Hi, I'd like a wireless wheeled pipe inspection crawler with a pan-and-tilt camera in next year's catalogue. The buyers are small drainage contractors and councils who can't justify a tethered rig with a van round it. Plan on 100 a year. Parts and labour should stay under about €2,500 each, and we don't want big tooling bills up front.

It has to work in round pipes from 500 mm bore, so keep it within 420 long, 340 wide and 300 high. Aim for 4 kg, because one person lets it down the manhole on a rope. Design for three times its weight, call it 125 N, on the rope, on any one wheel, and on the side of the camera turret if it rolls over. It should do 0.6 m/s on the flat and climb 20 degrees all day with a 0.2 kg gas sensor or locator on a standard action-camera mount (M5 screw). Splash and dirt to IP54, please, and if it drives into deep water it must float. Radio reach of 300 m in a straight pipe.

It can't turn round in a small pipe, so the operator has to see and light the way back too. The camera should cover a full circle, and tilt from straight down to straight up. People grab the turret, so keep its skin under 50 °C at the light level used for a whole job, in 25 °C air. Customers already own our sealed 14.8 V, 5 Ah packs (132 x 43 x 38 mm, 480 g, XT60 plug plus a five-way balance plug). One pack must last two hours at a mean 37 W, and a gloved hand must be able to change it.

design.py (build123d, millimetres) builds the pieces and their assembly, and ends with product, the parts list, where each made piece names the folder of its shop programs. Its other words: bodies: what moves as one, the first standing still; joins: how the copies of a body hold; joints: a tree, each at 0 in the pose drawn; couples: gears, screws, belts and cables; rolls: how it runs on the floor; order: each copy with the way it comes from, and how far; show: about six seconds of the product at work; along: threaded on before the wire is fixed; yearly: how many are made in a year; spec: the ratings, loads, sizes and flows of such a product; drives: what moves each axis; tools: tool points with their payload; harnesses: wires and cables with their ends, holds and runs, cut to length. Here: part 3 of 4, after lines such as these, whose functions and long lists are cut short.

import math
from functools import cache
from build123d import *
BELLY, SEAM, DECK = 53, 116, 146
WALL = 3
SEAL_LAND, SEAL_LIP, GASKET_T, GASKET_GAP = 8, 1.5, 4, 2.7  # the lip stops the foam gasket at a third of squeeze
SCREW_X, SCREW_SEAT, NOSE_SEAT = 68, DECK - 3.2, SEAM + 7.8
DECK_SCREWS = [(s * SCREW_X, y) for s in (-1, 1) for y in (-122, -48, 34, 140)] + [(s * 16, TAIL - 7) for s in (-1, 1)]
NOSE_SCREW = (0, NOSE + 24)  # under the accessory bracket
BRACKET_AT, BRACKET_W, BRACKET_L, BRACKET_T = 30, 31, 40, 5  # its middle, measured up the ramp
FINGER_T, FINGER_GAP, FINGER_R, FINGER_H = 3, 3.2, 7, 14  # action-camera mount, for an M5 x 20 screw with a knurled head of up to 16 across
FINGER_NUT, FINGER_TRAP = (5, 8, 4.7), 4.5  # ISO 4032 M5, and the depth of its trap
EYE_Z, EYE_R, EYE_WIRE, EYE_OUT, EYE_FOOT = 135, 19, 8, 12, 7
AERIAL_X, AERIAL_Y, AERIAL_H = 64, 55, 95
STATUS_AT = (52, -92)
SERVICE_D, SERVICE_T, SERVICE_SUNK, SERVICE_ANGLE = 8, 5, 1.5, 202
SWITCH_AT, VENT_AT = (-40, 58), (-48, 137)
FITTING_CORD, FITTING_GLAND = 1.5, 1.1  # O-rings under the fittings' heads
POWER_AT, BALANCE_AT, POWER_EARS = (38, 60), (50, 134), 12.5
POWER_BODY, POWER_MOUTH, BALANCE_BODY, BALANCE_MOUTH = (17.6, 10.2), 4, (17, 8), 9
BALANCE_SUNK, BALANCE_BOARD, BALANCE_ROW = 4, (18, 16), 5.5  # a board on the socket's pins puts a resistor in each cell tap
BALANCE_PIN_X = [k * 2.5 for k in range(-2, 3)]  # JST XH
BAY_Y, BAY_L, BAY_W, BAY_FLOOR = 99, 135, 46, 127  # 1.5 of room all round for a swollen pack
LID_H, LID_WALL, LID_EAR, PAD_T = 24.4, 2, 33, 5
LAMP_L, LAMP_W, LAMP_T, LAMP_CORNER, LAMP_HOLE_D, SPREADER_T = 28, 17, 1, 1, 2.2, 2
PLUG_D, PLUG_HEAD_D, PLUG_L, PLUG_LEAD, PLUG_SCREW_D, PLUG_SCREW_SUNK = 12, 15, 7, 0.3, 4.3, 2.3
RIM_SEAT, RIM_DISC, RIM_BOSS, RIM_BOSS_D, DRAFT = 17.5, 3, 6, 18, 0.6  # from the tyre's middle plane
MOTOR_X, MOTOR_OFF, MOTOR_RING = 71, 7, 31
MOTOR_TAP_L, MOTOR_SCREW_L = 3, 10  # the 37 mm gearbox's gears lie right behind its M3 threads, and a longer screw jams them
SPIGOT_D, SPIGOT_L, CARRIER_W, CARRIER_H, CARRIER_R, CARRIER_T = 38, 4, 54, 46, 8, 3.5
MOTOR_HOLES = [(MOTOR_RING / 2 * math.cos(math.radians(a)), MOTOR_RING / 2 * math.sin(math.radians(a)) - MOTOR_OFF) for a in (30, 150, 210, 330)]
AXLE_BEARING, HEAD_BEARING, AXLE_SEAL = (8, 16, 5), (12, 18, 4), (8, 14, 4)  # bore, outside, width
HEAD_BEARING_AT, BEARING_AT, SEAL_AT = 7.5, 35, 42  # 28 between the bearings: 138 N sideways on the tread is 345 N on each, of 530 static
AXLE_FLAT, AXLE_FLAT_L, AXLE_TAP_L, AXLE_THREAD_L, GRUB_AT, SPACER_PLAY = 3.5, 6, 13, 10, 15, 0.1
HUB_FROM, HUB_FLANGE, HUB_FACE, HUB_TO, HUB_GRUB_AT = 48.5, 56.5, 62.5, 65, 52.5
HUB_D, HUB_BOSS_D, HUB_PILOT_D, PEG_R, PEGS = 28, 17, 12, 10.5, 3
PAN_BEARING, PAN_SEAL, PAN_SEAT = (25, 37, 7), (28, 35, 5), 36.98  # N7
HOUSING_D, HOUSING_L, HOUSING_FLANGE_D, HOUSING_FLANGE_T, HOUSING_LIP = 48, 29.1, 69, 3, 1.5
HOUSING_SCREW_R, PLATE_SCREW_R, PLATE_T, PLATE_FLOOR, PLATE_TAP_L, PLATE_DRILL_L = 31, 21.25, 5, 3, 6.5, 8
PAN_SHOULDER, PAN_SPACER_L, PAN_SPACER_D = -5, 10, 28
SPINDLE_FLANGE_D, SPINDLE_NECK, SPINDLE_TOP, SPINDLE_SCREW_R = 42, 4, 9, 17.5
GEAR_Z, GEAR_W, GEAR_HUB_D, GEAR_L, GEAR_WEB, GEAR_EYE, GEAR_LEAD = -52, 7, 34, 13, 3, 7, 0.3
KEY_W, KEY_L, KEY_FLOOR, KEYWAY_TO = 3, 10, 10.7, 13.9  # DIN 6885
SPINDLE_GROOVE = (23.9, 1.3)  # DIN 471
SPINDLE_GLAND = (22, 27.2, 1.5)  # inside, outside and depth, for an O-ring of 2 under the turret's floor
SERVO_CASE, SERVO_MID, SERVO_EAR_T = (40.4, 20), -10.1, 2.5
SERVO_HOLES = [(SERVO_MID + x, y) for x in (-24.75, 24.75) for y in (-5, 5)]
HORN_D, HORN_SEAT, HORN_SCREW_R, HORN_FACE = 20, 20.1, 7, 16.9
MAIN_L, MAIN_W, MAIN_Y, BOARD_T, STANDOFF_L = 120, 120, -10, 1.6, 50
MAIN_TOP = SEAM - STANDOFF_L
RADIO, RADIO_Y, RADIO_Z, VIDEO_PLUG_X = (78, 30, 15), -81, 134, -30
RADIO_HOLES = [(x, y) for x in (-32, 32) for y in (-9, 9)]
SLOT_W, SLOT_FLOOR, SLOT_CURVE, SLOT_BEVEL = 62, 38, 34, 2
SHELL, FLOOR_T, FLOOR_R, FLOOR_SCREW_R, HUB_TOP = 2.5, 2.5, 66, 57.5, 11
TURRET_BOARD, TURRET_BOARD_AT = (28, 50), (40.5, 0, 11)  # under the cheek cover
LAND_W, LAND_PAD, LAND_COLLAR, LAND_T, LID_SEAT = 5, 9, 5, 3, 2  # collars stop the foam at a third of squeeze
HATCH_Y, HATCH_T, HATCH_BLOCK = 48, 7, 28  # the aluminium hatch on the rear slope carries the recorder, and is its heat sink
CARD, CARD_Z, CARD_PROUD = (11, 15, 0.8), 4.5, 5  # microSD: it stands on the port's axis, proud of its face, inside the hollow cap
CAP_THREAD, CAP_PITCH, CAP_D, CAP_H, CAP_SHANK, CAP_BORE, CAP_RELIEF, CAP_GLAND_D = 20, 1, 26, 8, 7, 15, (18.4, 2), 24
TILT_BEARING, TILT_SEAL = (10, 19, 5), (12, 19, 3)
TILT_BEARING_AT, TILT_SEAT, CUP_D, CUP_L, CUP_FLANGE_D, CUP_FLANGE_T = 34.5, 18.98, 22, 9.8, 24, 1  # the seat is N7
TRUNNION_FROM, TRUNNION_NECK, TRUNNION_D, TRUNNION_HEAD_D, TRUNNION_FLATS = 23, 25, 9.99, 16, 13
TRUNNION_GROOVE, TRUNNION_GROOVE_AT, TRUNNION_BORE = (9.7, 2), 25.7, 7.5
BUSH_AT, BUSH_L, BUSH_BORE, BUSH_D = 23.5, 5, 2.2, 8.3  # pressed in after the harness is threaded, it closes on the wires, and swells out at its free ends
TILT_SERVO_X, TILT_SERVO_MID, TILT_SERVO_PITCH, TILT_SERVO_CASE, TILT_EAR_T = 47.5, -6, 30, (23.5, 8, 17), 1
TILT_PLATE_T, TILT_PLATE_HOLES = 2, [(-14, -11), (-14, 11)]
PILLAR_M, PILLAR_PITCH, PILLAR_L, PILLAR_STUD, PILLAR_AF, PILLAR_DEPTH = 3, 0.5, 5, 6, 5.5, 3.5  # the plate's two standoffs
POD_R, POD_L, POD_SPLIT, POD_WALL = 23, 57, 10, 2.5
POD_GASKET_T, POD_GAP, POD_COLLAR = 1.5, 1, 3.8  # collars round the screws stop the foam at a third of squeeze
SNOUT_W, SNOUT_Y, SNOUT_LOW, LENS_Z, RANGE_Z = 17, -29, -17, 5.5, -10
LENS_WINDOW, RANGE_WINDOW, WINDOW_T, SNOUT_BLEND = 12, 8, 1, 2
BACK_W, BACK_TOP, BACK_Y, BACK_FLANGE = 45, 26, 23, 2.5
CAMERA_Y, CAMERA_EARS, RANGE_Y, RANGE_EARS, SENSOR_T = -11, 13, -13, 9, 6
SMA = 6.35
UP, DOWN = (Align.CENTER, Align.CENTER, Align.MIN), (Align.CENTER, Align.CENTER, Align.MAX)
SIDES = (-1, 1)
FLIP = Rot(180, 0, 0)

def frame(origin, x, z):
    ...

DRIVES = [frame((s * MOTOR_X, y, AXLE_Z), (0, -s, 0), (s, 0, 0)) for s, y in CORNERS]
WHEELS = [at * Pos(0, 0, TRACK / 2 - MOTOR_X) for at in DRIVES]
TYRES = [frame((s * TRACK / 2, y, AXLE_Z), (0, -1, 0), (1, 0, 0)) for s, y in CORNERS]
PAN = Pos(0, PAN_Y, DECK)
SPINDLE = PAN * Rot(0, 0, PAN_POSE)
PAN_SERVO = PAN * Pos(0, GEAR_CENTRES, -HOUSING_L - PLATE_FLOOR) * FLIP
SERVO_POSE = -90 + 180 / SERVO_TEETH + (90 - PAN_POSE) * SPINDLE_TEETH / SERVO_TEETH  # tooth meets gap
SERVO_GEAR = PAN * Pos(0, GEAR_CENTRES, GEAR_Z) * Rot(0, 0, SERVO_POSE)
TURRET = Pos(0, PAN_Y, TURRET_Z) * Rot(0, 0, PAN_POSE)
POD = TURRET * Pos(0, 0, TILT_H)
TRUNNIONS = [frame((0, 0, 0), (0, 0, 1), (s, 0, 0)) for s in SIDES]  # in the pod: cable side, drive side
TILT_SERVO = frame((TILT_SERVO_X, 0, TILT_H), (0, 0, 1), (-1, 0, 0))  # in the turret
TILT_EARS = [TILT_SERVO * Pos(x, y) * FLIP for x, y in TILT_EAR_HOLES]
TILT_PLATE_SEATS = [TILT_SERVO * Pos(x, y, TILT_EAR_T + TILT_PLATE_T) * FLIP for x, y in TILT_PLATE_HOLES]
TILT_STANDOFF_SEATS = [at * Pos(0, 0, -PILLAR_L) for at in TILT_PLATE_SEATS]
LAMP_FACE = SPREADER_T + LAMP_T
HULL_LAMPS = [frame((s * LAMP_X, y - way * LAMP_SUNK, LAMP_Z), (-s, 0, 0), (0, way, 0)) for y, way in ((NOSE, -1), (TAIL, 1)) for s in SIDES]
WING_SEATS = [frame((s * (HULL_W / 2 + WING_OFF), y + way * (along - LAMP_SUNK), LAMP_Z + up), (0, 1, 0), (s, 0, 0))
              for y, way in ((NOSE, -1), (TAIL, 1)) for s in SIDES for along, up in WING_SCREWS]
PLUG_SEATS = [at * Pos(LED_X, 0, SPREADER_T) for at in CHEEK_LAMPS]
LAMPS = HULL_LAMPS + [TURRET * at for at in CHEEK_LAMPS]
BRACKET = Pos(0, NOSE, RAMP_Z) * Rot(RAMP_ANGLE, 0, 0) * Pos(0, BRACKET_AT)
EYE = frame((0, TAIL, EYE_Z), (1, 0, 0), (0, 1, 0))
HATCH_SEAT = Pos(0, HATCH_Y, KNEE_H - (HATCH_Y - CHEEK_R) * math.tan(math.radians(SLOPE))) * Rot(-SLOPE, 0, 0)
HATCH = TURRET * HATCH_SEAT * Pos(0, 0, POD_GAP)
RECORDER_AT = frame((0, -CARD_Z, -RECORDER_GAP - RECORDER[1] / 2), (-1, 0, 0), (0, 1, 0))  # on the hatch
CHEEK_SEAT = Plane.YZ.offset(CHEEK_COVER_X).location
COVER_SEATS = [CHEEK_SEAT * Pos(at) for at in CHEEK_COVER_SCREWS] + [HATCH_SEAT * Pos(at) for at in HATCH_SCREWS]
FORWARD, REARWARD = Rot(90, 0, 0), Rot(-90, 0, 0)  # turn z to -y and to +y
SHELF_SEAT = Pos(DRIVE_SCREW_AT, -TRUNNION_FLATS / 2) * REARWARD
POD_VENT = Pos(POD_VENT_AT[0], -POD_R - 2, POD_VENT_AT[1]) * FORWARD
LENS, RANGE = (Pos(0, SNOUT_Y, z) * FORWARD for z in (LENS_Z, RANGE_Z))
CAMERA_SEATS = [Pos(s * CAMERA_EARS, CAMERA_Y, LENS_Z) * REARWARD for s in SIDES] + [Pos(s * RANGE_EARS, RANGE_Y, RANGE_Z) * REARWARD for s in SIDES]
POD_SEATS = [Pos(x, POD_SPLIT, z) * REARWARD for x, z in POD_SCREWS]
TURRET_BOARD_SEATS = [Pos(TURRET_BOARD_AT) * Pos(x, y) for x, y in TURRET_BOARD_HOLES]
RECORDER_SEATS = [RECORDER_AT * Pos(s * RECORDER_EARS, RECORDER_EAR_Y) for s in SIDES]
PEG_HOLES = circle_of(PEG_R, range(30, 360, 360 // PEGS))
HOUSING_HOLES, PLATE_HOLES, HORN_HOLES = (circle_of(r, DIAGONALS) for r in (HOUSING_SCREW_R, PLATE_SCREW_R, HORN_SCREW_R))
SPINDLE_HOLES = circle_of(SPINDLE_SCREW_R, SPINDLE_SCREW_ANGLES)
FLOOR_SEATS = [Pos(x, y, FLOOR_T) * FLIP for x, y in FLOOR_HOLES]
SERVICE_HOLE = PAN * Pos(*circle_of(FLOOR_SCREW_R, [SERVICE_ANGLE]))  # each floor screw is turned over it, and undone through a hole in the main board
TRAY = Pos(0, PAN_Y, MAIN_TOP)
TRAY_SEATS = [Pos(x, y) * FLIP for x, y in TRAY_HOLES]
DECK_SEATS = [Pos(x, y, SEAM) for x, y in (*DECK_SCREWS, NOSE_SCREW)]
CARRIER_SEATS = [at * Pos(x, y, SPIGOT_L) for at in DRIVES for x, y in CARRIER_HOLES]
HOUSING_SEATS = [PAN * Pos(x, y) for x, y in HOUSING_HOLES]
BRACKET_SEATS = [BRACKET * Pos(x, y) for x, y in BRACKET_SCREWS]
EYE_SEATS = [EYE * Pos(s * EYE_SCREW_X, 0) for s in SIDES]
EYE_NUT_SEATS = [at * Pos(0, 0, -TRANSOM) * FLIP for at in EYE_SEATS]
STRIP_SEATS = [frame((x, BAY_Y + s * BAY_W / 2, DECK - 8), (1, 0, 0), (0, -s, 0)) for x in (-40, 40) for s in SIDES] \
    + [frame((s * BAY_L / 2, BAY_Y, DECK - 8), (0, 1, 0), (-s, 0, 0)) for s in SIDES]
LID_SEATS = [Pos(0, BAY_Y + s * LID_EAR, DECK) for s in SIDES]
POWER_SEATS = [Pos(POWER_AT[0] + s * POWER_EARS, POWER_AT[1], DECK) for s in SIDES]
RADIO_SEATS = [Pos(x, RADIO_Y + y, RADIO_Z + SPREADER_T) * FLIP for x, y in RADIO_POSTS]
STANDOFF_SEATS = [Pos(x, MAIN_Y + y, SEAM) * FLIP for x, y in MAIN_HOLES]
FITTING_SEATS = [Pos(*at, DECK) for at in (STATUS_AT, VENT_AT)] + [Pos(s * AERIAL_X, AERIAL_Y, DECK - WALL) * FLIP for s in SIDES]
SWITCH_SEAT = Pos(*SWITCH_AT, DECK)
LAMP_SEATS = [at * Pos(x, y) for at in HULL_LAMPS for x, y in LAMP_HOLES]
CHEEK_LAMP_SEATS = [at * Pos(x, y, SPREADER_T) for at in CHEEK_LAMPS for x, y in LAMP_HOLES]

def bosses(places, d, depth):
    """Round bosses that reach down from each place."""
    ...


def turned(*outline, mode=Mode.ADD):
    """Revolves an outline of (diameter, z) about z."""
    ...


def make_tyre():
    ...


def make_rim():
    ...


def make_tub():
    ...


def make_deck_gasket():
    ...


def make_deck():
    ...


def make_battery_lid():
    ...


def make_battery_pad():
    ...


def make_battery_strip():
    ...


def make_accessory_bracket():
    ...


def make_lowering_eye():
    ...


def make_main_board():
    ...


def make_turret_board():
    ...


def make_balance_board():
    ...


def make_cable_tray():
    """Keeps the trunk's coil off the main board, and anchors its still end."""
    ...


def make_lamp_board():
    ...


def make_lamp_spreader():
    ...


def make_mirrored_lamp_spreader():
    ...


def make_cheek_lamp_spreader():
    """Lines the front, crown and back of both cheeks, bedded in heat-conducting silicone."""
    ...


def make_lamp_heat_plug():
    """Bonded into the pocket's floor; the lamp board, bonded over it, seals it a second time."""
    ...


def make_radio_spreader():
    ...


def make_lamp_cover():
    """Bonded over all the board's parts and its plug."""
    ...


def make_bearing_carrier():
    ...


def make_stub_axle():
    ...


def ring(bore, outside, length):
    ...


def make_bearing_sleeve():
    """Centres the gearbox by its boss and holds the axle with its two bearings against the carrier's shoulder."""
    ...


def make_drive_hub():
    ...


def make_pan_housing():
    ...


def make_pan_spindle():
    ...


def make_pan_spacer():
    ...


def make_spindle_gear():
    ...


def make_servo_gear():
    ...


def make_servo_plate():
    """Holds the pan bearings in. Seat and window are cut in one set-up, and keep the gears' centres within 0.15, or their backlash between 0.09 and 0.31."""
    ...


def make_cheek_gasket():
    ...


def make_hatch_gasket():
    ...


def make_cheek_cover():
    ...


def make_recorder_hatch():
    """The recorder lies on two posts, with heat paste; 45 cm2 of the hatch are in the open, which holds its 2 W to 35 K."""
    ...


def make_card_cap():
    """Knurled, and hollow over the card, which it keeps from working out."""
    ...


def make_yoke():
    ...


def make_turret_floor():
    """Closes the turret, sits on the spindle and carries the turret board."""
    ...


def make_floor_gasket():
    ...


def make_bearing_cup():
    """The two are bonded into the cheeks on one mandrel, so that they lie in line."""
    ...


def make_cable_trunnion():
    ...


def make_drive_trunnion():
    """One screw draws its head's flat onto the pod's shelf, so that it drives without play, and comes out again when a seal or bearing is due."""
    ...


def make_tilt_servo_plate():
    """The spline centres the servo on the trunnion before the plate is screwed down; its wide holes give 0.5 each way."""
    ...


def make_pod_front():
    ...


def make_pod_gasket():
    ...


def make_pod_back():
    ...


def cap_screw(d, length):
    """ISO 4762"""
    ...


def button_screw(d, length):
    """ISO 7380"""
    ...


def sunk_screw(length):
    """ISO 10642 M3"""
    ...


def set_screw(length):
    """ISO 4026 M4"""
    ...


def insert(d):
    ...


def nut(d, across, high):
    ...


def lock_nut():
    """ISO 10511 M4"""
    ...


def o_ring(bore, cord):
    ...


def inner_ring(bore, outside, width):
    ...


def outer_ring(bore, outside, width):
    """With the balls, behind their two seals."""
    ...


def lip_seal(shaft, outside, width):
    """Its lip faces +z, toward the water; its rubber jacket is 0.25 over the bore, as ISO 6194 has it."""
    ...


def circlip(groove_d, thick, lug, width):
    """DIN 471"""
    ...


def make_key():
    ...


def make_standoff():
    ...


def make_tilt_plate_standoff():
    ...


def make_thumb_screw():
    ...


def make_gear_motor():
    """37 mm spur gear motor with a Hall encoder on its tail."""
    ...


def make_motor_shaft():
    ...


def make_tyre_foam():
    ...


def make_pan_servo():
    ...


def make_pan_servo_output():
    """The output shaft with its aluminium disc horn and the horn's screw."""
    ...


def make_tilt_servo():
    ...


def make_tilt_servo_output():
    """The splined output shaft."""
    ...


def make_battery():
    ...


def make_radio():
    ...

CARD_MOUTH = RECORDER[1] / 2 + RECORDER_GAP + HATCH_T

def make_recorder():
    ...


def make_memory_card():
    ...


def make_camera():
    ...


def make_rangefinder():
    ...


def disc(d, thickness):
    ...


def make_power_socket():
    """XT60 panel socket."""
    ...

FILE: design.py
def make_balance_socket():
    """JST XH 5 header, potted in a flanged bezel."""
    with BuildPart() as socket:
        Box(BALANCE_BODY[0] + 4, BALANCE_BODY[1] + 4, 1.5, align=UP)
        with Locations((0, 0, BALANCE_MOUTH)):
            Box(*BALANCE_BODY, BALANCE_MOUTH + BALANCE_SUNK, align=DOWN)
            Box(15, 5.9, 5.2, align=DOWN, mode=Mode.SUBTRACT)
        with Locations(*[(x, BALANCE_BODY[1] / 2, BALANCE_MOUTH) for x in BALANCE_PIN_X[::4]]):  # the key slots also drain it
            Box(1.5, 3, 5.2, align=DOWN, mode=Mode.SUBTRACT)
        bosses([(x, 0, 1 - BALANCE_SUNK) for x in BALANCE_PIN_X], 0.9, 4)
    return socket.part


def make_switch():
    with BuildPart() as body:
        turned((0, -18), (10, -18), (10, -12), (12, -12), (12, 0), (17, 0), (17, 0.7), (15.4, 1.5), (9.2, 1.5), (9.2, -2.6), (0, -2.6))
        with Locations(*[(s * 2.5, 0, -18) for s in SIDES]):
            Box(0.5, 2.2, 5, align=DOWN)
    return body.part


def make_status_lamp():
    with BuildPart() as lamp:
        turned((0, -12), (6, -12), (6, 0), (11, 0), (11, 4.5), (0, 4.5))
        fillet(lamp.edges().group_by(Axis.Z)[-1], 1)
    return lamp.part


def make_blanking_grommet():
    with BuildPart() as grommet:
        turned((0, -0.3), (9, -0.3), (10.5, -SERVICE_SUNK), (9, -SERVICE_SUNK), (9, -SERVICE_T), (12, -SERVICE_T), (12, -SERVICE_T - 2), (0, -SERVICE_T - 2))
    return grommet.part


def make_hull_vent():
    with BuildPart() as vent:
        turned((0, -7), (6, -7), (6, 0), (11, 0), (11, 2), (9.5, 2), (9.5, 3), (11, 3), (11, 4), (10, 4.5), (0, 4.5))
    return vent.part


@cache
def make_aerial_socket():
    """SMA bulkhead socket, 1/4-36 thread."""
    with BuildPart() as socket:
        with BuildSketch():
            RegularPolygon(5.5, 6, major_radius=False, rotation=30)
        extrude(amount=-2)
        turned((0, -8), (3, -8), (3, 0), (SMA, 0), (SMA, 10), (0, 10))
    return socket.part


@cache
def make_aerial():
    with BuildPart() as aerial:
        turned((0, 5.5), (SMA, 5.5), (SMA, 0), (8, 0), (8, 7), (4.5, 11), (3.4, AERIAL_H - 2), (0, AERIAL_H - 2))
        fillet(aerial.edges().group_by(Axis.Z)[-1], 1.5)
    return aerial.part


# ================================================================ Assembly

def lifted(places, z):
    return [at * Pos(0, 0, z) for at in places]


if __name__ == "__main__":
    rim, carrier, axle, hub = make_rim(), make_bearing_carrier(), make_stub_axle(), make_drive_hub()
    lamp_board, lamp_cover, mirrored_spreader, heat_plug = make_lamp_board(), make_lamp_cover(), make_mirrored_lamp_spreader(), make_lamp_heat_plug()
    pan_bearings = [SPINDLE * Pos(0, 0, PAN_SHOULDER - PAN_BEARING[2] - k * (PAN_BEARING[2] + PAN_SPACER_L)) for k in (0, 1)]
    cheek_lamp_seats = [TURRET * at for at in CHEEK_LAMP_SEATS]
    trunnions = [POD * at for at in TRUNNIONS]
    aerials = [Pos(s * AERIAL_X, AERIAL_Y, DECK) for s in SIDES]
    radio, under = Pos(0, RADIO_Y, RADIO_Z), DECK - WALL
    assembly = Compound(children=[
        Location() * make_tub(),  # Tub-1
        *[at * insert(3) for at in DECK_SEATS],  # Deck insert
        Pos(0, 0, SEAM - GASKET_GAP) * make_deck_gasket(),  # Deck gasket-1
        Location() * make_deck(),  # Deck-1
        *[Pos(x, y, SCREW_SEAT) * cap_screw(3, 35) for x, y in DECK_SCREWS],  # Deck screw
        Pos(*NOSE_SCREW, NOSE_SEAT) * cap_screw(3, 16),  # Nose screw-1

        *[at * make_gear_motor() for at in DRIVES],  # Gear motor
        *[at * make_motor_shaft() for at in DRIVES],  # Motor shaft
        *[at * carrier for at in DRIVES],  # Bearing carrier
        *[at * Pos(0, -MOTOR_OFF, SPIGOT_L - 0.75) * o_ring(SPIGOT_D, 2) for at in DRIVES],  # Carrier O-ring
        *[at * insert(3) for at in CARRIER_SEATS],  # Carrier insert
        *[at * button_screw(3, 8) for at in lifted(CARRIER_SEATS, CARRIER_T)],  # Carrier screw
        *[at * Pos(x, y, SPIGOT_L + CARRIER_T) * cap_screw(3, MOTOR_SCREW_L) for at in DRIVES for x, y in MOTOR_HOLES],  # Motor screw
        *[at * make_bearing_sleeve() for at in DRIVES],  # Bearing sleeve
        *[at * axle for at in DRIVES],  # Stub axle
        *[at * Pos(0, 6.5, GRUB_AT) * REARWARD * set_screw(4) for at in DRIVES],  # Axle set screw

        *[at * inner_ring(*AXLE_BEARING) for at in lifted(DRIVES, BEARING_AT)],  # Axle bearing inner ring
        *[at * outer_ring(*AXLE_BEARING) for at in lifted(DRIVES, BEARING_AT)],  # Axle bearing outer ring
        *[at * inner_ring(*HEAD_BEARING) for at in lifted(DRIVES, HEAD_BEARING_AT)],  # Head bearing inner ring
        *[at * outer_ring(*HEAD_BEARING) for at in lifted(DRIVES, HEAD_BEARING_AT)],  # Head bearing outer ring
        *[at * lip_seal(*AXLE_SEAL) for at in lifted(DRIVES, SEAL_AT)],  # Axle seal
        *[at * hub for at in DRIVES],  # Drive hub
        *[at * Pos(0, AXLE_FLAT + 5, HUB_GRUB_AT) * REARWARD * set_screw(5) for at in DRIVES],  # Hub set screw
        *[at * Pos(x, y, HUB_FACE) * cap_screw(3, 6) for at in DRIVES for x, y in PEG_HOLES],  # Drive peg screw
        *[at * rim for at in WHEELS],  # Rim
        *[at * make_tyre_foam() for at in TYRES],  # Tyre foam
        *[at * make_tyre() for at in TYRES],  # Tyre
        *[at * ring(4.3, 9, 0.8) for at in lifted(WHEELS, RIM_SEAT + RIM_BOSS)],  # Wheel washer
        *[at * cap_screw(4, 16) for at in lifted(WHEELS, RIM_SEAT + RIM_BOSS + 0.8)],  # Wheel screw

        *[at * insert(2) for at in LAMP_SEATS + cheek_lamp_seats],  # Lamp insert
        *[at * make_lamp_spreader() for at in HULL_LAMPS[::3]],  # Lamp heat spreader
        *[at * mirrored_spreader for at in HULL_LAMPS[1:3]],  # Mirrored lamp heat spreader
        TURRET * make_cheek_lamp_spreader(),  # Cheek lamp heat spreader-1
        *[TURRET * at * heat_plug for at in PLUG_SEATS],  # Lamp heat plug
        *[TURRET * at * cap_screw(2, 8) for at in lifted(PLUG_SEATS, -PLUG_SCREW_SUNK)],  # Heat plug screw
        *[at * insert(3) for at in WING_SEATS],  # Lamp spreader insert
        *[at * button_screw(3, 8) for at in lifted(WING_SEATS, SPREADER_T)],  # Lamp spreader screw
        *[at * lamp_board for at in lifted(LAMPS, SPREADER_T)],  # Lamp board
        *[at * lamp_cover for at in lifted(LAMPS, LAMP_FACE)],  # Lamp cover
        *[at * cap_screw(2, 6) for at in lifted(LAMP_SEATS, LAMP_FACE)],  # Lamp screw
        *[at * cap_screw(2, 5) for at in lifted(cheek_lamp_seats, LAMP_T)],  # Cheek lamp screw
        BRACKET * make_accessory_bracket(),  # Accessory bracket-1
        BRACKET * frame((-1.5 * FINGER_T - FINGER_GAP, 0, FINGER_H), (0, 1, 0), (-1, 0, 0)) * nut(*FINGER_NUT),  # Bracket nut-1
        *[at * insert(3) for at in BRACKET_SEATS],  # Bracket insert
        *[at * button_screw(3, 10) for at in lifted(BRACKET_SEATS, BRACKET_T)],  # Bracket screw
        EYE * make_lowering_eye(),  # Lowering eye-1
        *[at * o_ring(4, FITTING_CORD) for at in lifted(EYE_SEATS, -FITTING_GLAND / 2)],  # Eye O-ring
        *[at * button_screw(4, 30) for at in lifted(EYE_SEATS, EYE_FOOT)],  # Eye screw
        *[at * ring(4.3, 12, 1) for at in EYE_NUT_SEATS],  # Eye washer
        *[at * lock_nut() for at in lifted(EYE_NUT_SEATS, 1)],  # Eye nut
        *[at * make_aerial_socket() for at in lifted(aerials, -WALL)],  # Aerial socket
        *[at * nut(SMA, 8, 2) for at in aerials],  # Aerial nut
        *[at * make_aerial() for at in lifted(aerials, 2)],  # Aerial
        Pos(*STATUS_AT, DECK) * make_status_lamp(),  # Status lamp-1
        Pos(*STATUS_AT, under) * FLIP * nut(6, 8, 2.5),  # Status lamp nut-1
        SWITCH_SEAT * make_switch(),  # Power switch-1
        Pos(*SWITCH_AT, DECK + 1.8) * disc(9, 2.8),  # Power button-1
        Pos(*SWITCH_AT, under) * FLIP * nut(12, 14, 3),  # Power switch nut-1
        Pos(*VENT_AT, DECK) * make_hull_vent(),  # Hull vent-1
        Pos(*VENT_AT, under) * FLIP * nut(6, 8, 2.5),  # Hull vent nut-1
        *[at * o_ring(7, FITTING_CORD) for at in lifted(FITTING_SEATS, -FITTING_GLAND / 2)],  # Fitting O-ring
        SWITCH_SEAT * Pos(0, 0, -FITTING_GLAND / 2) * o_ring(12, FITTING_CORD),  # Switch O-ring-1
        SERVICE_HOLE * make_blanking_grommet(),  # Blanking grommet-1

        Pos(0, BAY_Y, BAY_FLOOR) * make_battery(),  # Battery-1
        *[at * make_battery_strip() for at in STRIP_SEATS],  # Battery strip
        Pos(0, BAY_Y, DECK) * make_battery_lid(),  # Battery lid-1
        Pos(0, BAY_Y, DECK + LID_H - LID_WALL - PAD_T) * make_battery_pad(),  # Battery pad-1
        *[at * insert(3) for at in LID_SEATS],  # Lid insert
        *[at * make_thumb_screw() for at in lifted(LID_SEATS, WALL)],  # Thumb screw
        Pos(*POWER_AT, DECK) * make_power_socket(),  # Power socket-1
        *[at * insert(2) for at in POWER_SEATS],  # Socket insert
        *[at * cap_screw(2, 6) for at in lifted(POWER_SEATS, 2)],  # Socket screw
        Pos(*BALANCE_AT, DECK) * make_balance_socket(),  # Balance socket-1
        Pos(*BALANCE_AT, DECK - BALANCE_SUNK) * FLIP * Pos(0, -BALANCE_ROW) * make_balance_board(),  # Balance board-1

        *[at * insert(3) for at in STANDOFF_SEATS],  # Standoff insert
        *[at * make_standoff() for at in STANDOFF_SEATS],  # Standoff
        Pos(0, MAIN_Y, MAIN_TOP - BOARD_T) * make_main_board(),  # Main board-1
        *[at * button_screw(3, 6) for at in lifted(STANDOFF_SEATS, STANDOFF_L + BOARD_T)],  # Main board screw
        TRAY * make_cable_tray(),  # Cable tray-1
        *[TRAY * at * insert(2) for at in TRAY_SEATS],  # Tray insert
        *[TRAY * at * cap_screw(2, 5) for at in lifted(TRAY_SEATS, BOARD_T)],  # Tray screw
        radio * make_radio(),  # Radio-1
        radio * make_radio_spreader(),  # Radio heat spreader-1
        *[radio * Pos(x, y, SPREADER_T) * button_screw(3, 6) for x, y in RADIO_HOLES],  # Radio screw
        *[at * insert(3) for at in RADIO_SEATS],  # Spreader insert
        *[at * button_screw(3, 6) for at in lifted(RADIO_SEATS, SPREADER_T)],  # Spreader screw

        PAN * make_pan_housing(),  # Pan housing-1
        PAN * Pos(0, 0, -0.75) * o_ring(HOUSING_D, 2),  # Housing O-ring-1
        *[at * insert(3) for at in HOUSING_SEATS],  # Housing insert
        *[at * button_screw(3, 8) for at in lifted(HOUSING_SEATS, HOUSING_FLANGE_T)],  # Housing screw
        PAN * Pos(0, 0, HOUSING_LIP - PAN_SEAL[2]) * lip_seal(*PAN_SEAL),  # Pan seal-1
        *[at * inner_ring(*PAN_BEARING) for at in pan_bearings],  # Pan bearing inner ring
        *[at * outer_ring(*PAN_BEARING) for at in pan_bearings],  # Pan bearing outer ring
        *[at * make_pan_spacer() for at in lifted(pan_bearings, -PAN_SPACER_L)],  # Pan spacer
        SPINDLE * make_pan_spindle(),  # Pan spindle-1
        SPINDLE * Pos(KEY_FLOOR, 0, GEAR_Z + GEAR_L / 2) * make_key(),  # Key-1
        SPINDLE * Pos(0, 0, GEAR_Z) * make_spindle_gear(),  # Spindle gear-1
        SPINDLE * Pos(0, 0, GEAR_Z - 1.25) * circlip(SPINDLE_GROOVE[0], 1.2, 4.4, 3),  # Spindle circlip-1
        PAN * Pos(0, 0, -HOUSING_L - PLATE_FLOOR) * make_servo_plate(),  # Servo plate-1
        *[PAN * Pos(x, y, -HOUSING_L - PLATE_FLOOR) * FLIP * cap_screw(2.5, 8) for x, y in PLATE_HOLES],  # Plate screw
        PAN_SERVO * make_pan_servo(),  # Pan servo-1
        PAN_SERVO * Rot(0, 0, -SERVO_POSE) * make_pan_servo_output(),  # Pan servo output-1
        *[PAN_SERVO * Pos(x, y, SERVO_EAR_T) * ring(3.2, 7, 0.5) for x, y in SERVO_HOLES],  # Pan servo washer
        *[PAN_SERVO * Pos(x, y, SERVO_EAR_T + 0.5) * button_screw(3, 8) for x, y in SERVO_HOLES],  # Pan servo screw
        SERVO_GEAR * make_servo_gear(),  # Servo gear-1
        *[SERVO_GEAR * Pos(x, y) * FLIP * button_screw(3, 6) for x, y in HORN_HOLES],  # Horn screw

        TURRET * make_yoke(),  # Yoke-1
        TURRET * make_turret_floor(),  # Turret floor-1
        TURRET * Pos(0, 0, FLOOR_T) * make_floor_gasket(),  # Floor gasket-1
        SPINDLE * Pos(0, 0, SPINDLE_TOP - SPINDLE_GLAND[2] / 2) * o_ring(SPINDLE_GLAND[0], 2),  # Spindle O-ring-1
        *[TURRET * at * insert(3) for at in FLOOR_SEATS],  # Floor insert
        *[TURRET * at * sunk_screw(8) for at in lifted(FLOOR_SEATS, FLOOR_T)],  # Floor screw
        *[TURRET * Pos(x, y, HUB_TOP) * cap_screw(3, 8) for x, y in SPINDLE_HOLES],  # Spindle screw
        TURRET * Pos(TURRET_BOARD_AT) * make_turret_board(),  # Turret board-1
        *[TURRET * at * insert(2) for at in TURRET_BOARD_SEATS],  # Turret insert
        *[TURRET * at * cap_screw(2, 5) for at in lifted(TURRET_BOARD_SEATS, BOARD_T)],  # Turret screw
        TURRET * TILT_SERVO * make_tilt_servo(),  # Tilt servo-1
        TURRET * TILT_SERVO * make_tilt_servo_output(),  # Tilt servo output-1
        TURRET * TILT_SERVO * Pos(0, 0, TILT_EAR_T) * make_tilt_servo_plate(),  # Tilt servo plate-1
        *[TURRET * at * cap_screw(2, 4) for at in TILT_EARS],  # Tilt servo screw
        *[TURRET * at * insert(3) for at in TILT_STANDOFF_SEATS],  # Tilt plate insert
        *[TURRET * at * make_tilt_plate_standoff() for at in TILT_STANDOFF_SEATS],  # Tilt plate standoff
        *[TURRET * at * ring(3.2, 7, 0.5) for at in lifted(TILT_PLATE_SEATS, TILT_PLATE_T)],  # Tilt plate washer
        *[TURRET * at * button_screw(3, 5) for at in lifted(TILT_PLATE_SEATS, TILT_PLATE_T + 0.5)],  # Tilt plate screw
        TURRET * CHEEK_SEAT * make_cheek_gasket(),  # Cheek gasket-1
        TURRET * make_cheek_cover(),  # Cheek cover-1
        TURRET * HATCH_SEAT * make_hatch_gasket(),  # Hatch gasket-1
        HATCH * make_recorder_hatch(),  # Recorder hatch-1
        *[TURRET * at * insert(2) for at in lifted(COVER_SEATS, POD_GAP)],  # Cover insert
        *[TURRET * at * cap_screw(2, 6) for at in lifted(COVER_SEATS, POD_GAP + LID_SEAT)],  # Cover screw
        HATCH * RECORDER_AT * make_recorder(),  # Recorder-1
        *[HATCH * at * cap_screw(2, 5) for at in lifted(RECORDER_SEATS, 1)],  # Recorder screw
        HATCH * RECORDER_AT * Pos(0, CARD_MOUTH + CARD_PROUD, CARD_Z) * make_memory_card(),  # Memory card-1
        HATCH * Pos(0, 0, HATCH_T - FITTING_GLAND / 2) * o_ring(CAP_THREAD, FITTING_CORD),  # Cap O-ring-1
        HATCH * Pos(0, 0, HATCH_T) * make_card_cap(),  # Card cap-1

        *[at * make_bearing_cup() for at in lifted(trunnions, SLOT_W / 2)],  # Bearing cup
        *[at * inner_ring(*TILT_BEARING) for at in lifted(trunnions, TILT_BEARING_AT)],  # Tilt bearing inner ring
        *[at * outer_ring(*TILT_BEARING) for at in lifted(trunnions, TILT_BEARING_AT)],  # Tilt bearing outer ring
        *[at * FLIP * lip_seal(*TILT_SEAL) for at in lifted(trunnions, TILT_BEARING_AT - 0.3)],  # Tilt seal
        trunnions[0] * make_cable_trunnion(),  # Cable trunnion-1
        trunnions[0] * Pos(0, 0, BUSH_AT) * ring(BUSH_BORE, BUSH_D, BUSH_L),  # Cable bush-1
        trunnions[1] * make_drive_trunnion(),  # Drive trunnion-1
        POD * SHELF_SEAT * insert(3),  # Trunnion insert-1
        POD * SHELF_SEAT * Pos(0, 0, TRUNNION_FLATS) * cap_screw(3, 18),  # Trunnion screw-1
        *[at * o_ring(9.5, 1.5) for at in lifted(trunnions, TRUNNION_GROOVE_AT + TRUNNION_GROOVE[1] / 2)],  # Trunnion O-ring
        POD * make_pod_front(),  # Pod front-1
        POD * Pos(0, POD_SPLIT) * REARWARD * make_pod_gasket(),  # Pod gasket-1
        POD * make_pod_back(),  # Pod back-1
        *[POD * at * insert(2) for at in CAMERA_SEATS + POD_SEATS],  # Pod insert
        *[POD * at * cap_screw(2, 6) for at in lifted(POD_SEATS, POD_GAP + BACK_FLANGE)],  # Pod screw
        POD * Pos(0, CAMERA_Y, LENS_Z) * REARWARD * make_camera(),  # Camera-1
        POD * Pos(0, RANGE_Y, RANGE_Z) * REARWARD * make_rangefinder(),  # Rangefinder-1
        *[POD * at * cap_screw(2, 5) for at in lifted(CAMERA_SEATS, 1)],  # Camera screw
        POD * LENS * disc(LENS_WINDOW, WINDOW_T),  # Lens window-1
        POD * RANGE * disc(RANGE_WINDOW, WINDOW_T),  # Rangefinder window-1
        POD * POD_VENT * disc(5, 3),  # Pod vent-1
    ])


# ================================================================ Product

def ids(name, count, start=1):
    return [f"{name}-{k}" for k in range(start, start + count)]


def point(at, *local):
    return [round(v, 3) for v in (at * Pos(*local)).position]


def way(at, *local):
    """A direction of a frame; its z if none is given."""
    return [round(v, 6) for v in (at * Pos(*(local or (0, 0, 1)))).position - at.position]


def put(copies, source=None, travel=20):
    return {"put": [copies] if isinstance(copies, str) else copies, **({"from": source, "travel": travel} if source else {})}


def bearing(name, k):
    return [f"{name} bearing inner ring-{k}", f"{name} bearing outer ring-{k}"]


def made(name, material, finish, *threads):
    return {name: {"folder": name.lower().replace(" ", "_"), "material": material, "finish": finish, **({"threads": list(threads)} if threads else {})}}


def bought(what, material, finish, grams, *threads, **more):
    return {"bought": what, "material": material, "finish": finish, "grams": grams, **({"threads": list(threads)} if threads else {}), **more}


def standard(what, *names, **more):
    return {name: {"bought": what, **more} for name in names}


def thread(male, d, pitch, z0, z1, x=0, y=0):
    return {"male": male, "d": d, "pitch": pitch, "from": [x, y, z0], "to": [x, y, z1]}


ABOVE, BELOW = [0, 0, 1], [0, 0, -1]
ALU, BLACK, GREY, DARK = "aluminium 6061-T6", "#1d1f23 paint", "#97969c paint", "#3f3e3c paint"
PURE_ALU = "aluminium 1050-H14"
A2, NBR = dict(material="stainless steel 304", finish="stainless steel"), dict(material="rubber NBR", finish="black rubber")
MOTOR = "gear motor 37 mm, 90:1, 12 V, 100 rpm, 0.5 N m at 1 A, encoder"
PAN_UNIT = "digital servo 60 g, 40 x 20 x 37, steel gears, 6 V, 270 deg, 1.8 N m, with disc horn"
TILT_UNIT = "miniature servo 9 g, 23.5 x 8 x 17, steel gears, 6 V, 180 deg, 0.38 N m, 25-tooth spline"
HEAD_UNIT = "ball bearing 6701-2RS, 12 x 18 x 4"
SWITCH = "sealed push button switch 12 mm, latching, 2 A, IP67"
STATUS = "panel indicator lamp 6 mm, LED, 2.1 V DC 0.02 W, green, IP67"
VENT = "membrane vent M6 x 0.75 with nut, IP68"
SMA_SOCKET = "sealed SMA bulkhead socket with nut and 1.13 mm coax pigtail"

pieces = {
    **made("Tub", "PA12", BLACK),
    **made("Deck", "PA12", BLACK),
    **made("Deck gasket", "foam", "black foam"),  # all gaskets are closed-cell silicone foam
    **made("Battery lid", "PA12", BLACK),
    **made("Battery pad", "foam", "black foam"),
    **made("Battery strip", "foam", "black foam"),
    **made("Accessory bracket", "PA12", "#101113 plastic"),
    **made("Lowering eye", "PA12", "#e8561c paint"),
    **made("Rim", "PA6-GF30", "#17181a plastic"),
    **made("Tyre", "rubber NR", "black rubber"),
    **made("Drive hub", ALU, "black anodised aluminium"),
    **made("Stub axle", "stainless steel 303", "stainless steel"),
    **made("Bearing sleeve", ALU, "aluminium"),
    **made("Bearing carrier", ALU, "black anodised aluminium"),
    **made("Main board", "FR4", "green"),
    **made("Turret board", "FR4", "green"),
    **made("Balance board", "FR4", "green"),
    **made("Cable tray", "PA12", "white plastic"),
    **made("Lamp board", "FR4", "black"),
    **made("Lamp heat spreader", PURE_ALU, BLACK),
    **made("Mirrored lamp heat spreader", PURE_ALU, BLACK),
    **made("Cheek lamp heat spreader", PURE_ALU, "black anodised aluminium"),
    **made("Lamp heat plug", ALU, "aluminium"),
    **made("Lamp cover", "PC", "clear"),
    **made("Radio heat spreader", "aluminium 5052-H32", "aluminium"),
    **made("Pan housing", ALU, "black anodised aluminium"),
    **made("Pan spindle", ALU, "hard anodised aluminium"),
    **made("Pan spacer", ALU, "aluminium"),
    **made("Servo plate", ALU, "aluminium"),
    **made("Spindle gear", "acetal (POM)", "white plastic"),
    **made("Servo gear", "acetal (POM)", "white plastic"),
    **made("Yoke", "PA12", GREY),
    **made("Bearing cup", ALU, "black anodised aluminium"),
    **made("Recorder hatch", ALU, GREY, thread(False, CAP_THREAD, CAP_PITCH, HATCH_T - FITTING_GLAND, 0)),
    **made("Hatch gasket", "foam", "black foam"),
    **made("Card cap", "acetal (POM)", "#85858a plastic", thread(True, CAP_THREAD, CAP_PITCH, -CAP_RELIEF[1], -CAP_SHANK)),
    **made("Cheek cover", "PA12", GREY),
    **made("Cheek gasket", "foam", "black foam"),
    **made("Turret floor", "PA12", GREY),
    **made("Cable trunnion", "stainless steel 303", "stainless steel"),
    **made("Drive trunnion", "stainless steel 303", "stainless steel"),
    **made("Tilt servo plate", ALU, "aluminium"),
    **made("Pod front", "resin", DARK),
    **made("Pod back", "resin", DARK),
    **made("Pod gasket", "foam", "black foam"),
    **made("Floor gasket", "foam", "black foam"),

    "Gear motor": bought(MOTOR, "steel", "zinc steel", 170, *[thread(False, 3, 0.5, 0, -MOTOR_TAP_L, x, y) for x, y in MOTOR_HOLES]),
    "Motor shaft": bought(MOTOR, "steel", "steel", 7),
    "Head bearing inner ring": bought(HEAD_UNIT, "steel", "steel", 1.1),
    "Head bearing outer ring": bought(HEAD_UNIT, "steel", "steel", 2),
    "Pan servo": bought(PAN_UNIT, "PA6-GF30", "black plastic", 58.8),
    "Pan servo output": bought(PAN_UNIT, "aluminium", "aluminium", 4, *[thread(False, 3, 0.5, HORN_FACE, HORN_FACE - 3, x, y) for x, y in HORN_HOLES]),
    "Tilt servo": bought(TILT_UNIT, "aluminium", "#8a1f1f paint", 8.4),
    "Tilt servo output": bought(TILT_UNIT, "steel", "steel", 0.6),
    "Battery": bought("lithium polymer pack 4S, 14.8 V, 5000 mAh, 74 Wh, sealed, with protection, thermistor, XT60 lead and balance lead", "plastic", "#24458c plastic", 480),
    "Radio": bought("2.4 GHz video and control radio, air unit, 78 x 30 x 15, 7 to 17 V, 3 W, Ethernet and UART", "aluminium", "black anodised aluminium", 68,
                    *[thread(False, 3, 0.5, 0, -5, x, y) for x, y in RADIO_HOLES]),
    "Camera": bought("camera module 1/2.3 inch, 12 MP, 4K, 2.1 mm M12 lens, serial video and supply over one coax, 5 V 0.7 W", "plastic", "black plastic", 12),
    "Recorder": bought("4K video recorder and encoder module with coax camera input and projecting microSD holder, 5 V 2 W", "aluminium", "black anodised aluminium", 10),
    "Memory card": bought("microSD card 64 GB", "plastic", "black plastic", 0.25),
    "Rangefinder": bought("laser rangefinder module, 0.1 to 13 m, UART, 5 V 0.3 W", "plastic", "black plastic", 3),
    "Lens window": bought("coated glass window 12 x 1", "glass", "clear", 0.3),
    "Rangefinder window": bought("coated glass window 8 x 1", "glass", "clear", 0.1),
    "Power switch": bought(SWITCH, *A2.values(), 5, thread(True, 12, 0.75, 0, -12)),
    "Power button": bought(SWITCH, *A2.values(), 0.8),
    "Power switch nut": bought(SWITCH, "nickel brass", "nickel", 1.1, thread(False, 12, 0.75, 0, 3)),
    "Status lamp": bought(STATUS, "PC", "#c8f5b4 plastic", 2, thread(True, 6, 0.75, 0, -12)),
    "Status lamp nut": bought(STATUS, "nickel brass", "nickel", 0.55, thread(False, 6, 0.75, 0, 2.5)),
    "Hull vent": bought(VENT, "PA6", "black plastic", 0.6, thread(True, 6, 0.75, 0, -7)),
    "Hull vent nut": bought(VENT, "PA6", "black plastic", 0.1, thread(False, 6, 0.75, 0, 2.5)),
    "Pod vent": bought("membrane vent plug 5 x 3, IP67", *A2.values(), 0.3),
    "Aerial socket": bought(SMA_SOCKET, "brass", "gold", 3, thread(True, SMA, 0.706, 0, 10)),
    "Aerial nut": bought(SMA_SOCKET, "brass", "gold", 0.4, thread(False, SMA, 0.706, 0, 2)),
    "Aerial": bought("rod aerial 2.4 GHz, 2 dBi, SMA, 93 long", "ABS", "black plastic", 5, thread(False, SMA, 0.706, 0, 5.5)),
    "Power socket": bought("XT60 panel socket, potted, 30 A", "PA6", "#d9b21a plastic", 6),
    "Balance socket": bought("JST XH 5 panel socket, potted", "PA6", "white plastic", 2),
    "Tyre foam": bought("closed-cell foam insert for 140 mm model-truck tyres", "foam", "#3a5fa0 foam", 11),
    "Blanking grommet": bought("silicone blanking grommet for an 8 mm hole in a 3.5 mm wall", "silicone", "black rubber", 0.6),
    "Cable bush": bought("slit silicone cable sealing bush 8.3 x 2.2 x 5", "silicone", "black rubber", 0.25),
    "Axle seal": bought("rotary shaft seal 8 x 14 x 4, type A, nbr", *NBR.values(), 1.2),
    "Pan seal": bought("rotary shaft seal 28 x 35 x 5, type A, nbr", *NBR.values(), 4),
    "Tilt seal": bought("rotary shaft seal 12 x 19 x 3, without spring, nbr", *NBR.values(), 1.3),
    "Eye washer": bought("large washer ISO7093 M4, 12 x 1, A2", *A2.values(), 0.8),
    "Spindle circlip": bought("shaft circlip DIN 471 25 x 1.2, groove 23.9 x 1.3", "spring steel", "blackened spring steel", 1.8, flexible=True),
    "Key": bought("stainless feather key 3 x 3 x 10, round ends", *A2.values(), 0.7),
    "Motor screw": bought(f"sealing cap screw M3 x {MOTOR_SCREW_L} with O-ring under the head, A2", *A2.values(), 1, thread(True, 3, 0.5, 0, -MOTOR_SCREW_L)),
    "Spindle screw": bought("sealing cap screw M3 x 8 with O-ring under the head, A2", *A2.values(), 0.9, thread(True, 3, 0.5, 0, -8)),
    "Heat plug screw": bought("sealing cap screw M2 x 8 with O-ring under the head, A2", *A2.values(), 0.35, thread(True, 2, 0.4, 0, -8)),
    "Eye screw": bought("sealing button head screw M4 x 30 with O-ring under the head, A2", *A2.values(), 3.3, thread(True, 4, 0.7, 0, -30)),
    "Thumb screw": bought("knurled thumb screw M3 x 8, with collar, head 12 x 7.5", "stainless steel 303", "stainless steel", 3.6, thread(True, 3, 0.5, 0, -8)),
    "Standoff": bought("male-female hexagon standoff M3 x 50 + 6, 5.5 across flats, aluminium", "aluminium", "aluminium", 3.5,
                       thread(True, 3, 0.5, 0, -6), thread(False, 3, 0.5, STANDOFF_L, STANDOFF_L - 8)),
    "Tilt plate standoff": bought("male-female hexagon standoff M3 x 5 + 6, 5.5 across flats, brass", "brass", "brass", 1.23,
                                  thread(True, PILLAR_M, PILLAR_PITCH, -1.5 * PILLAR_PITCH, -PILLAR_STUD), thread(False, PILLAR_M, PILLAR_PITCH, PILLAR_L, PILLAR_L - PILLAR_DEPTH)),
    **standard("BEARING 688", "Axle bearing inner ring", "Axle bearing outer ring"),
    **standard("BEARING 6805", "Pan bearing inner ring", "Pan bearing outer ring"),
    **standard("BEARING 6800", "Tilt bearing inner ring", "Tilt bearing outer ring"),
    **standard("ORING 4x1.5", "Eye O-ring", **NBR),
    **standard("ORING 7x1.5", "Fitting O-ring", **NBR),
    **standard("ORING 12x1.5", "Switch O-ring", **NBR),
    **standard("ORING 38x2", "Carrier O-ring", **NBR),
    **standard("ORING 48x2", "Housing O-ring", **NBR),
    **standard("ORING 22x2", "Spindle O-ring", **NBR),
    **standard("ORING 20x1.5", "Cap O-ring", **NBR),
    **standard("ORING 9.5x1.5", "Trunnion O-ring", **NBR),
    **standard("INSERT M2x4", "Lamp insert", "Socket insert", "Turret insert", "Pod insert", "Cover insert", "Tray insert"),
    **standard("INSERT M3x6", "Deck insert", "Carrier insert", "Bracket insert", "Lid insert", "Standoff insert", "Spreader insert", "Housing insert", "Floor insert",
               "Lamp spreader insert", "Tilt plate insert", "Trunnion insert"),
    **standard("ISO4762 M2x4", "Tilt servo screw", **A2),
    **standard("ISO4762 M2x5", "Turret screw", "Camera screw", "Recorder screw", "Tray screw", "Cheek lamp screw", **A2),
    **standard("ISO4762 M2x6", "Lamp screw", "Socket screw", "Pod screw", "Cover screw", **A2),
    **standard("ISO4762 M2.5x8", "Plate screw", **A2),
    **standard("ISO4762 M3x6", "Drive peg screw", **A2),
    **standard("ISO4762 M3x16", "Nose screw", **A2),
    **standard("ISO4762 M3x18", "Trunnion screw", **A2),
    **standard("ISO4762 M3x35", "Deck screw", **A2),
    **standard("ISO4762 M4x16", "Wheel screw", **A2),
    **standard("ISO7380 M3x5", "Tilt plate screw", **A2),
    **standard("ISO7380 M3x6", "Main board screw", "Radio screw", "Spreader screw", "Horn screw", **A2),
    **standard("ISO7380 M3x8", "Carrier screw", "Housing screw", "Lamp spreader screw", "Pan servo screw", **A2),
    **standard("ISO7380 M3x10", "Bracket screw", **A2),
    **standard("ISO7089 M3", "Pan servo washer", "Tilt plate washer", **A2),
    **standard("ISO10511 M4", "Eye nut", **A2),
    **standard("ISO4032 M5", "Bracket nut", **A2),
    **standard("ISO10642 M3x8", "Floor screw", **A2),
    **standard("ISO4026 M4x4", "Axle set screw", **A2),
    **standard("ISO4026 M4x5", "Hub set screw", **A2),
    **standard("ISO7089 M4", "Wheel washer", **A2),
}

WHEEL_NAMES = ["front right wheel", "front left wheel", "rear right wheel", "rear left wheel"]

bodies = {
    "hull": ["Tub-1"],
    **{name: [f"{piece}-{k}" for piece in ("Motor shaft", "Stub axle", "Axle set screw", "Axle bearing inner ring", "Head bearing inner ring", "Drive hub", "Hub set screw",
                                          "Rim", "Tyre foam", "Tyre", "Wheel washer", "Wheel screw")]
       + ids("Drive peg screw", PEGS, PEGS * (k - 1) + 1) for k, name in enumerate(WHEEL_NAMES, 1)},
    "turret": ["Yoke-1", "Turret floor-1", "Floor gasket-1", "Spindle O-ring-1", "Pan spindle-1", "Key-1", "Spindle gear-1", "Spindle circlip-1", "Turret board-1", "Recorder-1", "Tilt servo-1",
               "Recorder hatch-1", "Hatch gasket-1", "Memory card-1", "Cap O-ring-1", "Card cap-1", "Cheek cover-1", "Cheek gasket-1", "Tilt servo plate-1", "Cheek lamp heat spreader-1",
               *[copy for name in ("Pan bearing inner ring", "Pan spacer", "Turret insert", "Turret screw", "Recorder screw", "Tilt servo screw", "Tilt plate insert", "Tilt plate washer",
                                   "Tilt plate standoff", "Tilt plate screw", "Bearing cup", "Tilt bearing outer ring", "Tilt seal", "Lamp heat plug", "Heat plug screw") for copy in ids(name, 2)],
               *ids("Floor insert", 6), *ids("Floor screw", 6), *ids("Spindle screw", 4), *ids("Cover insert", 10), *ids("Cover screw", 10),
               *ids("Lamp board", 2, 5), *ids("Lamp cover", 2, 5), *ids("Lamp insert", 4, 9), *ids("Cheek lamp screw", 4)],
    "pod": ["Pod front-1", "Pod back-1", "Pod gasket-1", "Camera-1", "Rangefinder-1", "Lens window-1", "Rangefinder window-1", "Pod vent-1", "Cable trunnion-1", "Cable bush-1",
            "Drive trunnion-1", "Tilt servo output-1", *ids("Tilt bearing inner ring", 2), *ids("Trunnion O-ring", 2), *ids("Pod insert", 8), *ids("Pod screw", 4),
            *ids("Camera screw", 4), "Trunnion insert-1", "Trunnion screw-1"],
    "servo gear": ["Servo gear-1", "Pan servo output-1", *ids("Horn screw", 4)],
    "power button": ["Power button-1"],
}

LOCKED = {"Axle set screw": ("Stub axle", 4, 1), "Hub set screw": ("Drive hub", 4, 1), "Drive peg screw": ("Drive hub", 4, PEGS), "Wheel screw": ("Stub axle", 4, 1),
          "Motor screw": ("Gear motor", 4, 4), "Plate screw": ("Pan housing", 1, 4), "Pan servo screw": ("Servo plate", 1, 4), "Horn screw": ("Pan servo output", 1, 4),
          "Spindle screw": ("Pan spindle", 1, 4), "Tilt servo screw": ("Tilt servo plate", 1, 2), "Trunnion screw": ("Trunnion insert", 1, 1),
          "Heat plug screw": ("Cheek lamp heat spreader", 1, 2)}  # screw: what it goes into, how many of those, screws in each
SPREADERS = ["Lamp heat spreader-1", *ids("Mirrored lamp heat spreader", 2), "Lamp heat spreader-2", *ids("Lamp heat plug", 2)]  # under lamps 1 to 6

joins = [
    *[[f"{screw}-{k + 1}", f"{into}-{k // each + 1}", "glue"] for screw, (into, count, each) in LOCKED.items() for k in range(count * each)],
    *[[copy, "Tub-1", "press"] for copy in ids("Deck insert", 11) + ids("Carrier insert", 16)],
    *[[copy, "Deck-1", "press"] for name, count in (("Lamp", 8), ("Lamp spreader", 8), ("Bracket", 3), ("Lid", 2), ("Socket", 2), ("Standoff", 4), ("Spreader", 4), ("Housing", 4))
      for copy in ids(f"{name} insert", count)],
    *[[copy, "Turret floor-1", "press"] for copy in ids("Turret insert", 2)],
    *[[copy, "Cable tray-1", "press"] for copy in ids("Tray insert", 4)],
    *[[copy, "Yoke-1", "press"] for copy in ids("Lamp insert", 4, 9) + ids("Floor insert", 6) + ids("Cover insert", 10) + ids("Tilt plate insert", 2)],
    *[[copy, "Yoke-1", "glue"] for copy in [*ids("Bearing cup", 2), *ids("Lamp heat plug", 2), "Cheek lamp heat spreader-1"]],
    *[[copy, "Deck-1", "glue"] for copy in ids("Eye screw", 2)],  # bedded in polyurethane sealant through the transom, which stays tight if the eye's foot creeps
    *[[f"Tilt {name}-{k}", f"Bearing cup-{k}", "press"] for name in ("bearing outer ring", "seal") for k in (1, 2)],
    *[[copy, "Pod front-1", "glue"] for copy in ids("Pod insert", 8) + ["Lens window-1", "Rangefinder window-1", "Pod vent-1", "Trunnion insert-1"]],
    *[[f"Lamp cover-{k}", f"Lamp board-{k}", "glue"] for k in range(1, 7)],  # clear silicone, which also fills the neck round the plug
    *[[f"Lamp board-{k}", copy, "glue"] for k, copy in enumerate(SPREADERS, 1)],  # insulating thermal adhesive, which also seals the board's back
    *[[f"Tyre-{k}", f"Rim-{k}", "glue"] for k in range(1, 5)],
    *[[f"Axle seal-{k}", f"Bearing carrier-{k}", "press"] for k in range(1, 5)],
    *[[f"{name} bearing inner ring-{k}", f"Stub axle-{k}", "press"] for name in ("Axle", "Head") for k in range(1, 5)],
    *[[copy, "Pan housing-1", "press"] for copy in ["Pan seal-1", *ids("Pan bearing outer ring", 2)]],
    ["Cable bush-1", "Cable trunnion-1", "press"],
    ["Battery pad-1", "Battery lid-1", "glue"],
    *[[copy, "Deck-1", "glue"] for copy in ids("Battery strip", len(STRIP_SEATS))],
    ["Balance socket-1", "Deck-1", "glue"],
    ["Power socket-1", "Deck-1", "glue"],
    ["Balance board-1", "Balance socket-1", "solder"],
    ["Bracket nut-1", "Accessory bracket-1", "glue"],
]


def drive_unit(k):
    """Gear motor, axle and carrier are built aside, and go into the tub's side as one."""
    at = DRIVES[k - 1]
    out, inward = way(at), way(at, 0, 0, -1)
    return [
        {"group": f"axle {k}", "steps": [put(f"Stub axle-{k}"), put(bearing("Head", k), inward), put(bearing("Axle", k), out, 40)]},
        {"group": f"carrier {k}", "steps": [put(f"Bearing carrier-{k}"), put(f"Axle seal-{k}", inward, 55), put(f"Carrier O-ring-{k}", inward)]},
        {"group": f"drive {k}", "steps": [put([f"Gear motor-{k}", f"Motor shaft-{k}"]), put(f"Bearing sleeve-{k}", out, 30), put(f"@axle {k}", out, 30),
                                          put(f"Axle set screw-{k}", BELOW), put(f"@carrier {k}", out, 70), put(ids("Motor screw", 4, 4 * k - 3), out, 70)]},
        put(ids("Carrier insert", 4, 4 * k - 3), out), put(f"@drive {k}", out, 85), put(ids("Carrier screw", 4, 4 * k - 3), out),
    ]


def wheel(k):
    out = way(DRIVES[k - 1])
    return [
        put(f"Drive hub-{k}", out), put(f"Hub set screw-{k}", BELOW), put(ids("Drive peg screw", PEGS, PEGS * (k - 1) + 1), out),
        {"group": f"wheel {k}", "steps": [put(f"Rim-{k}"), put(f"Tyre foam-{k}", out, 70), put(f"Tyre-{k}", out, 75)]},
        put(f"@wheel {k}", out, 70), put(f"Wheel washer-{k}", out), put(f"Wheel screw-{k}", out, 30),
    ]


def hull_lamp(k):
    """Its spreader slides in from the side."""
    out, side, pair = way(LAMPS[k - 1]), way(WING_SEATS[2 * k - 1]), (2, 2 * k - 1)
    return [put(ids("Lamp insert", *pair), out), put(ids("Lamp spreader insert", *pair), side), put(SPREADERS[k - 1], side, 45),
            put(f"Lamp board-{k}", out), put(ids("Lamp screw", *pair), out), put(ids("Lamp spreader screw", *pair), side), put(f"Lamp cover-{k}", out)]


def cheek_lamp(n):
    """Its plug is screwed to the spreader, with heat paste, before the board covers it."""
    k = len(HULL_LAMPS) + n
    return [put(copies, way(LAMPS[k - 1])) for copies in (ids("Lamp insert", 2, 2 * k - 1), f"Lamp heat plug-{n}", f"Heat plug screw-{n}", f"Lamp board-{k}",
                                                         ids("Cheek lamp screw", 2, 2 * n - 1), f"Lamp cover-{k}")]


def trunnion_steps(k, name):
    """It goes into the open pod from behind, and then outward into its bearing; it comes out the same way."""
    inward = way(POD * TRUNNIONS[k - 1], 0, 0, -1)
    return [{"group": name, "steps": [put(f"{name}-1"), put(f"Trunnion O-ring-{k}", [-v for v in inward], 25)]},
            {"put": [f"@{name}"], "path": [[24 * v for v in inward], way(POD, 0, 60, 0)]}]


AHEAD, ASTERN, ACROSS, BACK_ACROSS = way(POD, 0, -1, 0), way(POD, 0, 1, 0), way(POD, 1, 0, 0), way(POD, -1, 0, 0)

order = [
    put("Tub-1"), put(ids("Deck insert", 11), ABOVE),
    *[step for k in range(1, 5) for step in drive_unit(k)],
    put("Deck gasket-1", ABOVE),
    {"group": "pod", "steps": [
        put("Pod front-1"), put([*ids("Pod insert", 8), "Trunnion insert-1"], ASTERN, 35), put(["Lens window-1", "Rangefinder window-1", "Pod vent-1"], AHEAD)]},
    {"group": "spindle", "steps": [put("Pan spindle-1"), put("Spindle O-ring-1", ABOVE)]},
    {"group": "floor", "steps": [
        put("Turret floor-1"), put(ids("Turret insert", 2), ABOVE), put("@spindle", BELOW), put(ids("Spindle screw", 4), ABOVE),
        put("Turret board-1", ABOVE), put(ids("Turret screw", 2), ABOVE), put("Floor gasket-1", ABOVE, 30)]},
    {"group": "tilt servo", "steps": [put("Tilt servo plate-1"), put(["Tilt servo-1", "Tilt servo output-1"], ACROSS), put(ids("Tilt servo screw", 2), ACROSS)]},
    {"group": "hatch", "steps": [put("Recorder hatch-1"), put("Recorder-1", way(HATCH, 0, 0, -1), 30), put(ids("Recorder screw", 2), way(HATCH * RECORDER_AT), 30)]},
    {"group": "turret", "steps": [
        put("Yoke-1"), put(ids("Floor insert", 6), BELOW), put(ids("Cover insert", 6) + ids("Tilt plate insert", 2), ACROSS, 35), put(ids("Cover insert", 4, 7), way(HATCH)),
        put("Cheek lamp heat spreader-1", BELOW, 120), *cheek_lamp(1), *cheek_lamp(2), put(ids("Tilt plate standoff", 2), ACROSS, 35),
        put("Bearing cup-1", ACROSS, 15), put("Bearing cup-2", BACK_ACROSS, 15),
        put(bearing("Tilt", 1), ACROSS, 15), put("Tilt seal-1", ACROSS, 15), put(bearing("Tilt", 2), BACK_ACROSS, 15), put("Tilt seal-2", BACK_ACROSS, 15),
        put("@pod", ABOVE, 70), *trunnion_steps(1, "Cable trunnion"), *trunnion_steps(2, "Drive trunnion"), put("Trunnion screw-1", ASTERN, 40),
        put("Camera-1", ASTERN, 70), put("Rangefinder-1", ASTERN, 70), put(ids("Camera screw", 4), ASTERN, 60),
        {"put": ["Cable bush-1"], "path": [way(POD, 10, 0, 0), way(POD, 0, 40, 0)]},  # opened at its slit, laid round the threaded harness, and pressed home
        put("Pod gasket-1", ASTERN, 40), put("Pod back-1", ASTERN, 45), put(ids("Pod screw", 4), ASTERN, 40),
        put("@floor", BELOW, 30), put(ids("Floor screw", 6), BELOW),
        put("@tilt servo", ACROSS, 35), put(ids("Tilt plate washer", 2), ACROSS, 30), put(ids("Tilt plate screw", 2), ACROSS, 30),
        put("Hatch gasket-1", way(HATCH)), put("@hatch", way(HATCH), 30), put(ids("Cover screw", 4, 7), way(HATCH)),
        put("Cheek gasket-1", ACROSS), put("Cheek cover-1", ACROSS), put(ids("Cover screw", 6), ACROSS),
        put(["Memory card-1", "Cap O-ring-1"], way(HATCH)), put("Card cap-1", way(HATCH))]},
    {"group": "pan housing", "steps": [
        put("Pan housing-1"), put("Pan seal-1", BELOW, 40), put(bearing("Pan", 1), BELOW, 35), put("Pan spacer-1", BELOW, 30), put(bearing("Pan", 2), BELOW),
        put("Housing O-ring-1", BELOW, 35)]},
    {"group": "pan servo", "steps": [
        put("Servo plate-1"), put(["Pan servo-1", "Pan servo output-1"], BELOW, 35), put(ids("Pan servo washer", 4), BELOW), put(ids("Pan servo screw", 4), BELOW)]},
    {"group": "radio", "steps": [put("Radio-1"), put("Radio heat spreader-1", ABOVE), put(ids("Radio screw", 4), ABOVE)]},
    {"group": "tray", "steps": [put("Cable tray-1"), put(ids("Tray insert", 4), BELOW)]},
    {"group": "main board", "steps": [put("Main board-1"), put("@tray", ABOVE), put(ids("Tray screw", 4), BELOW)]},
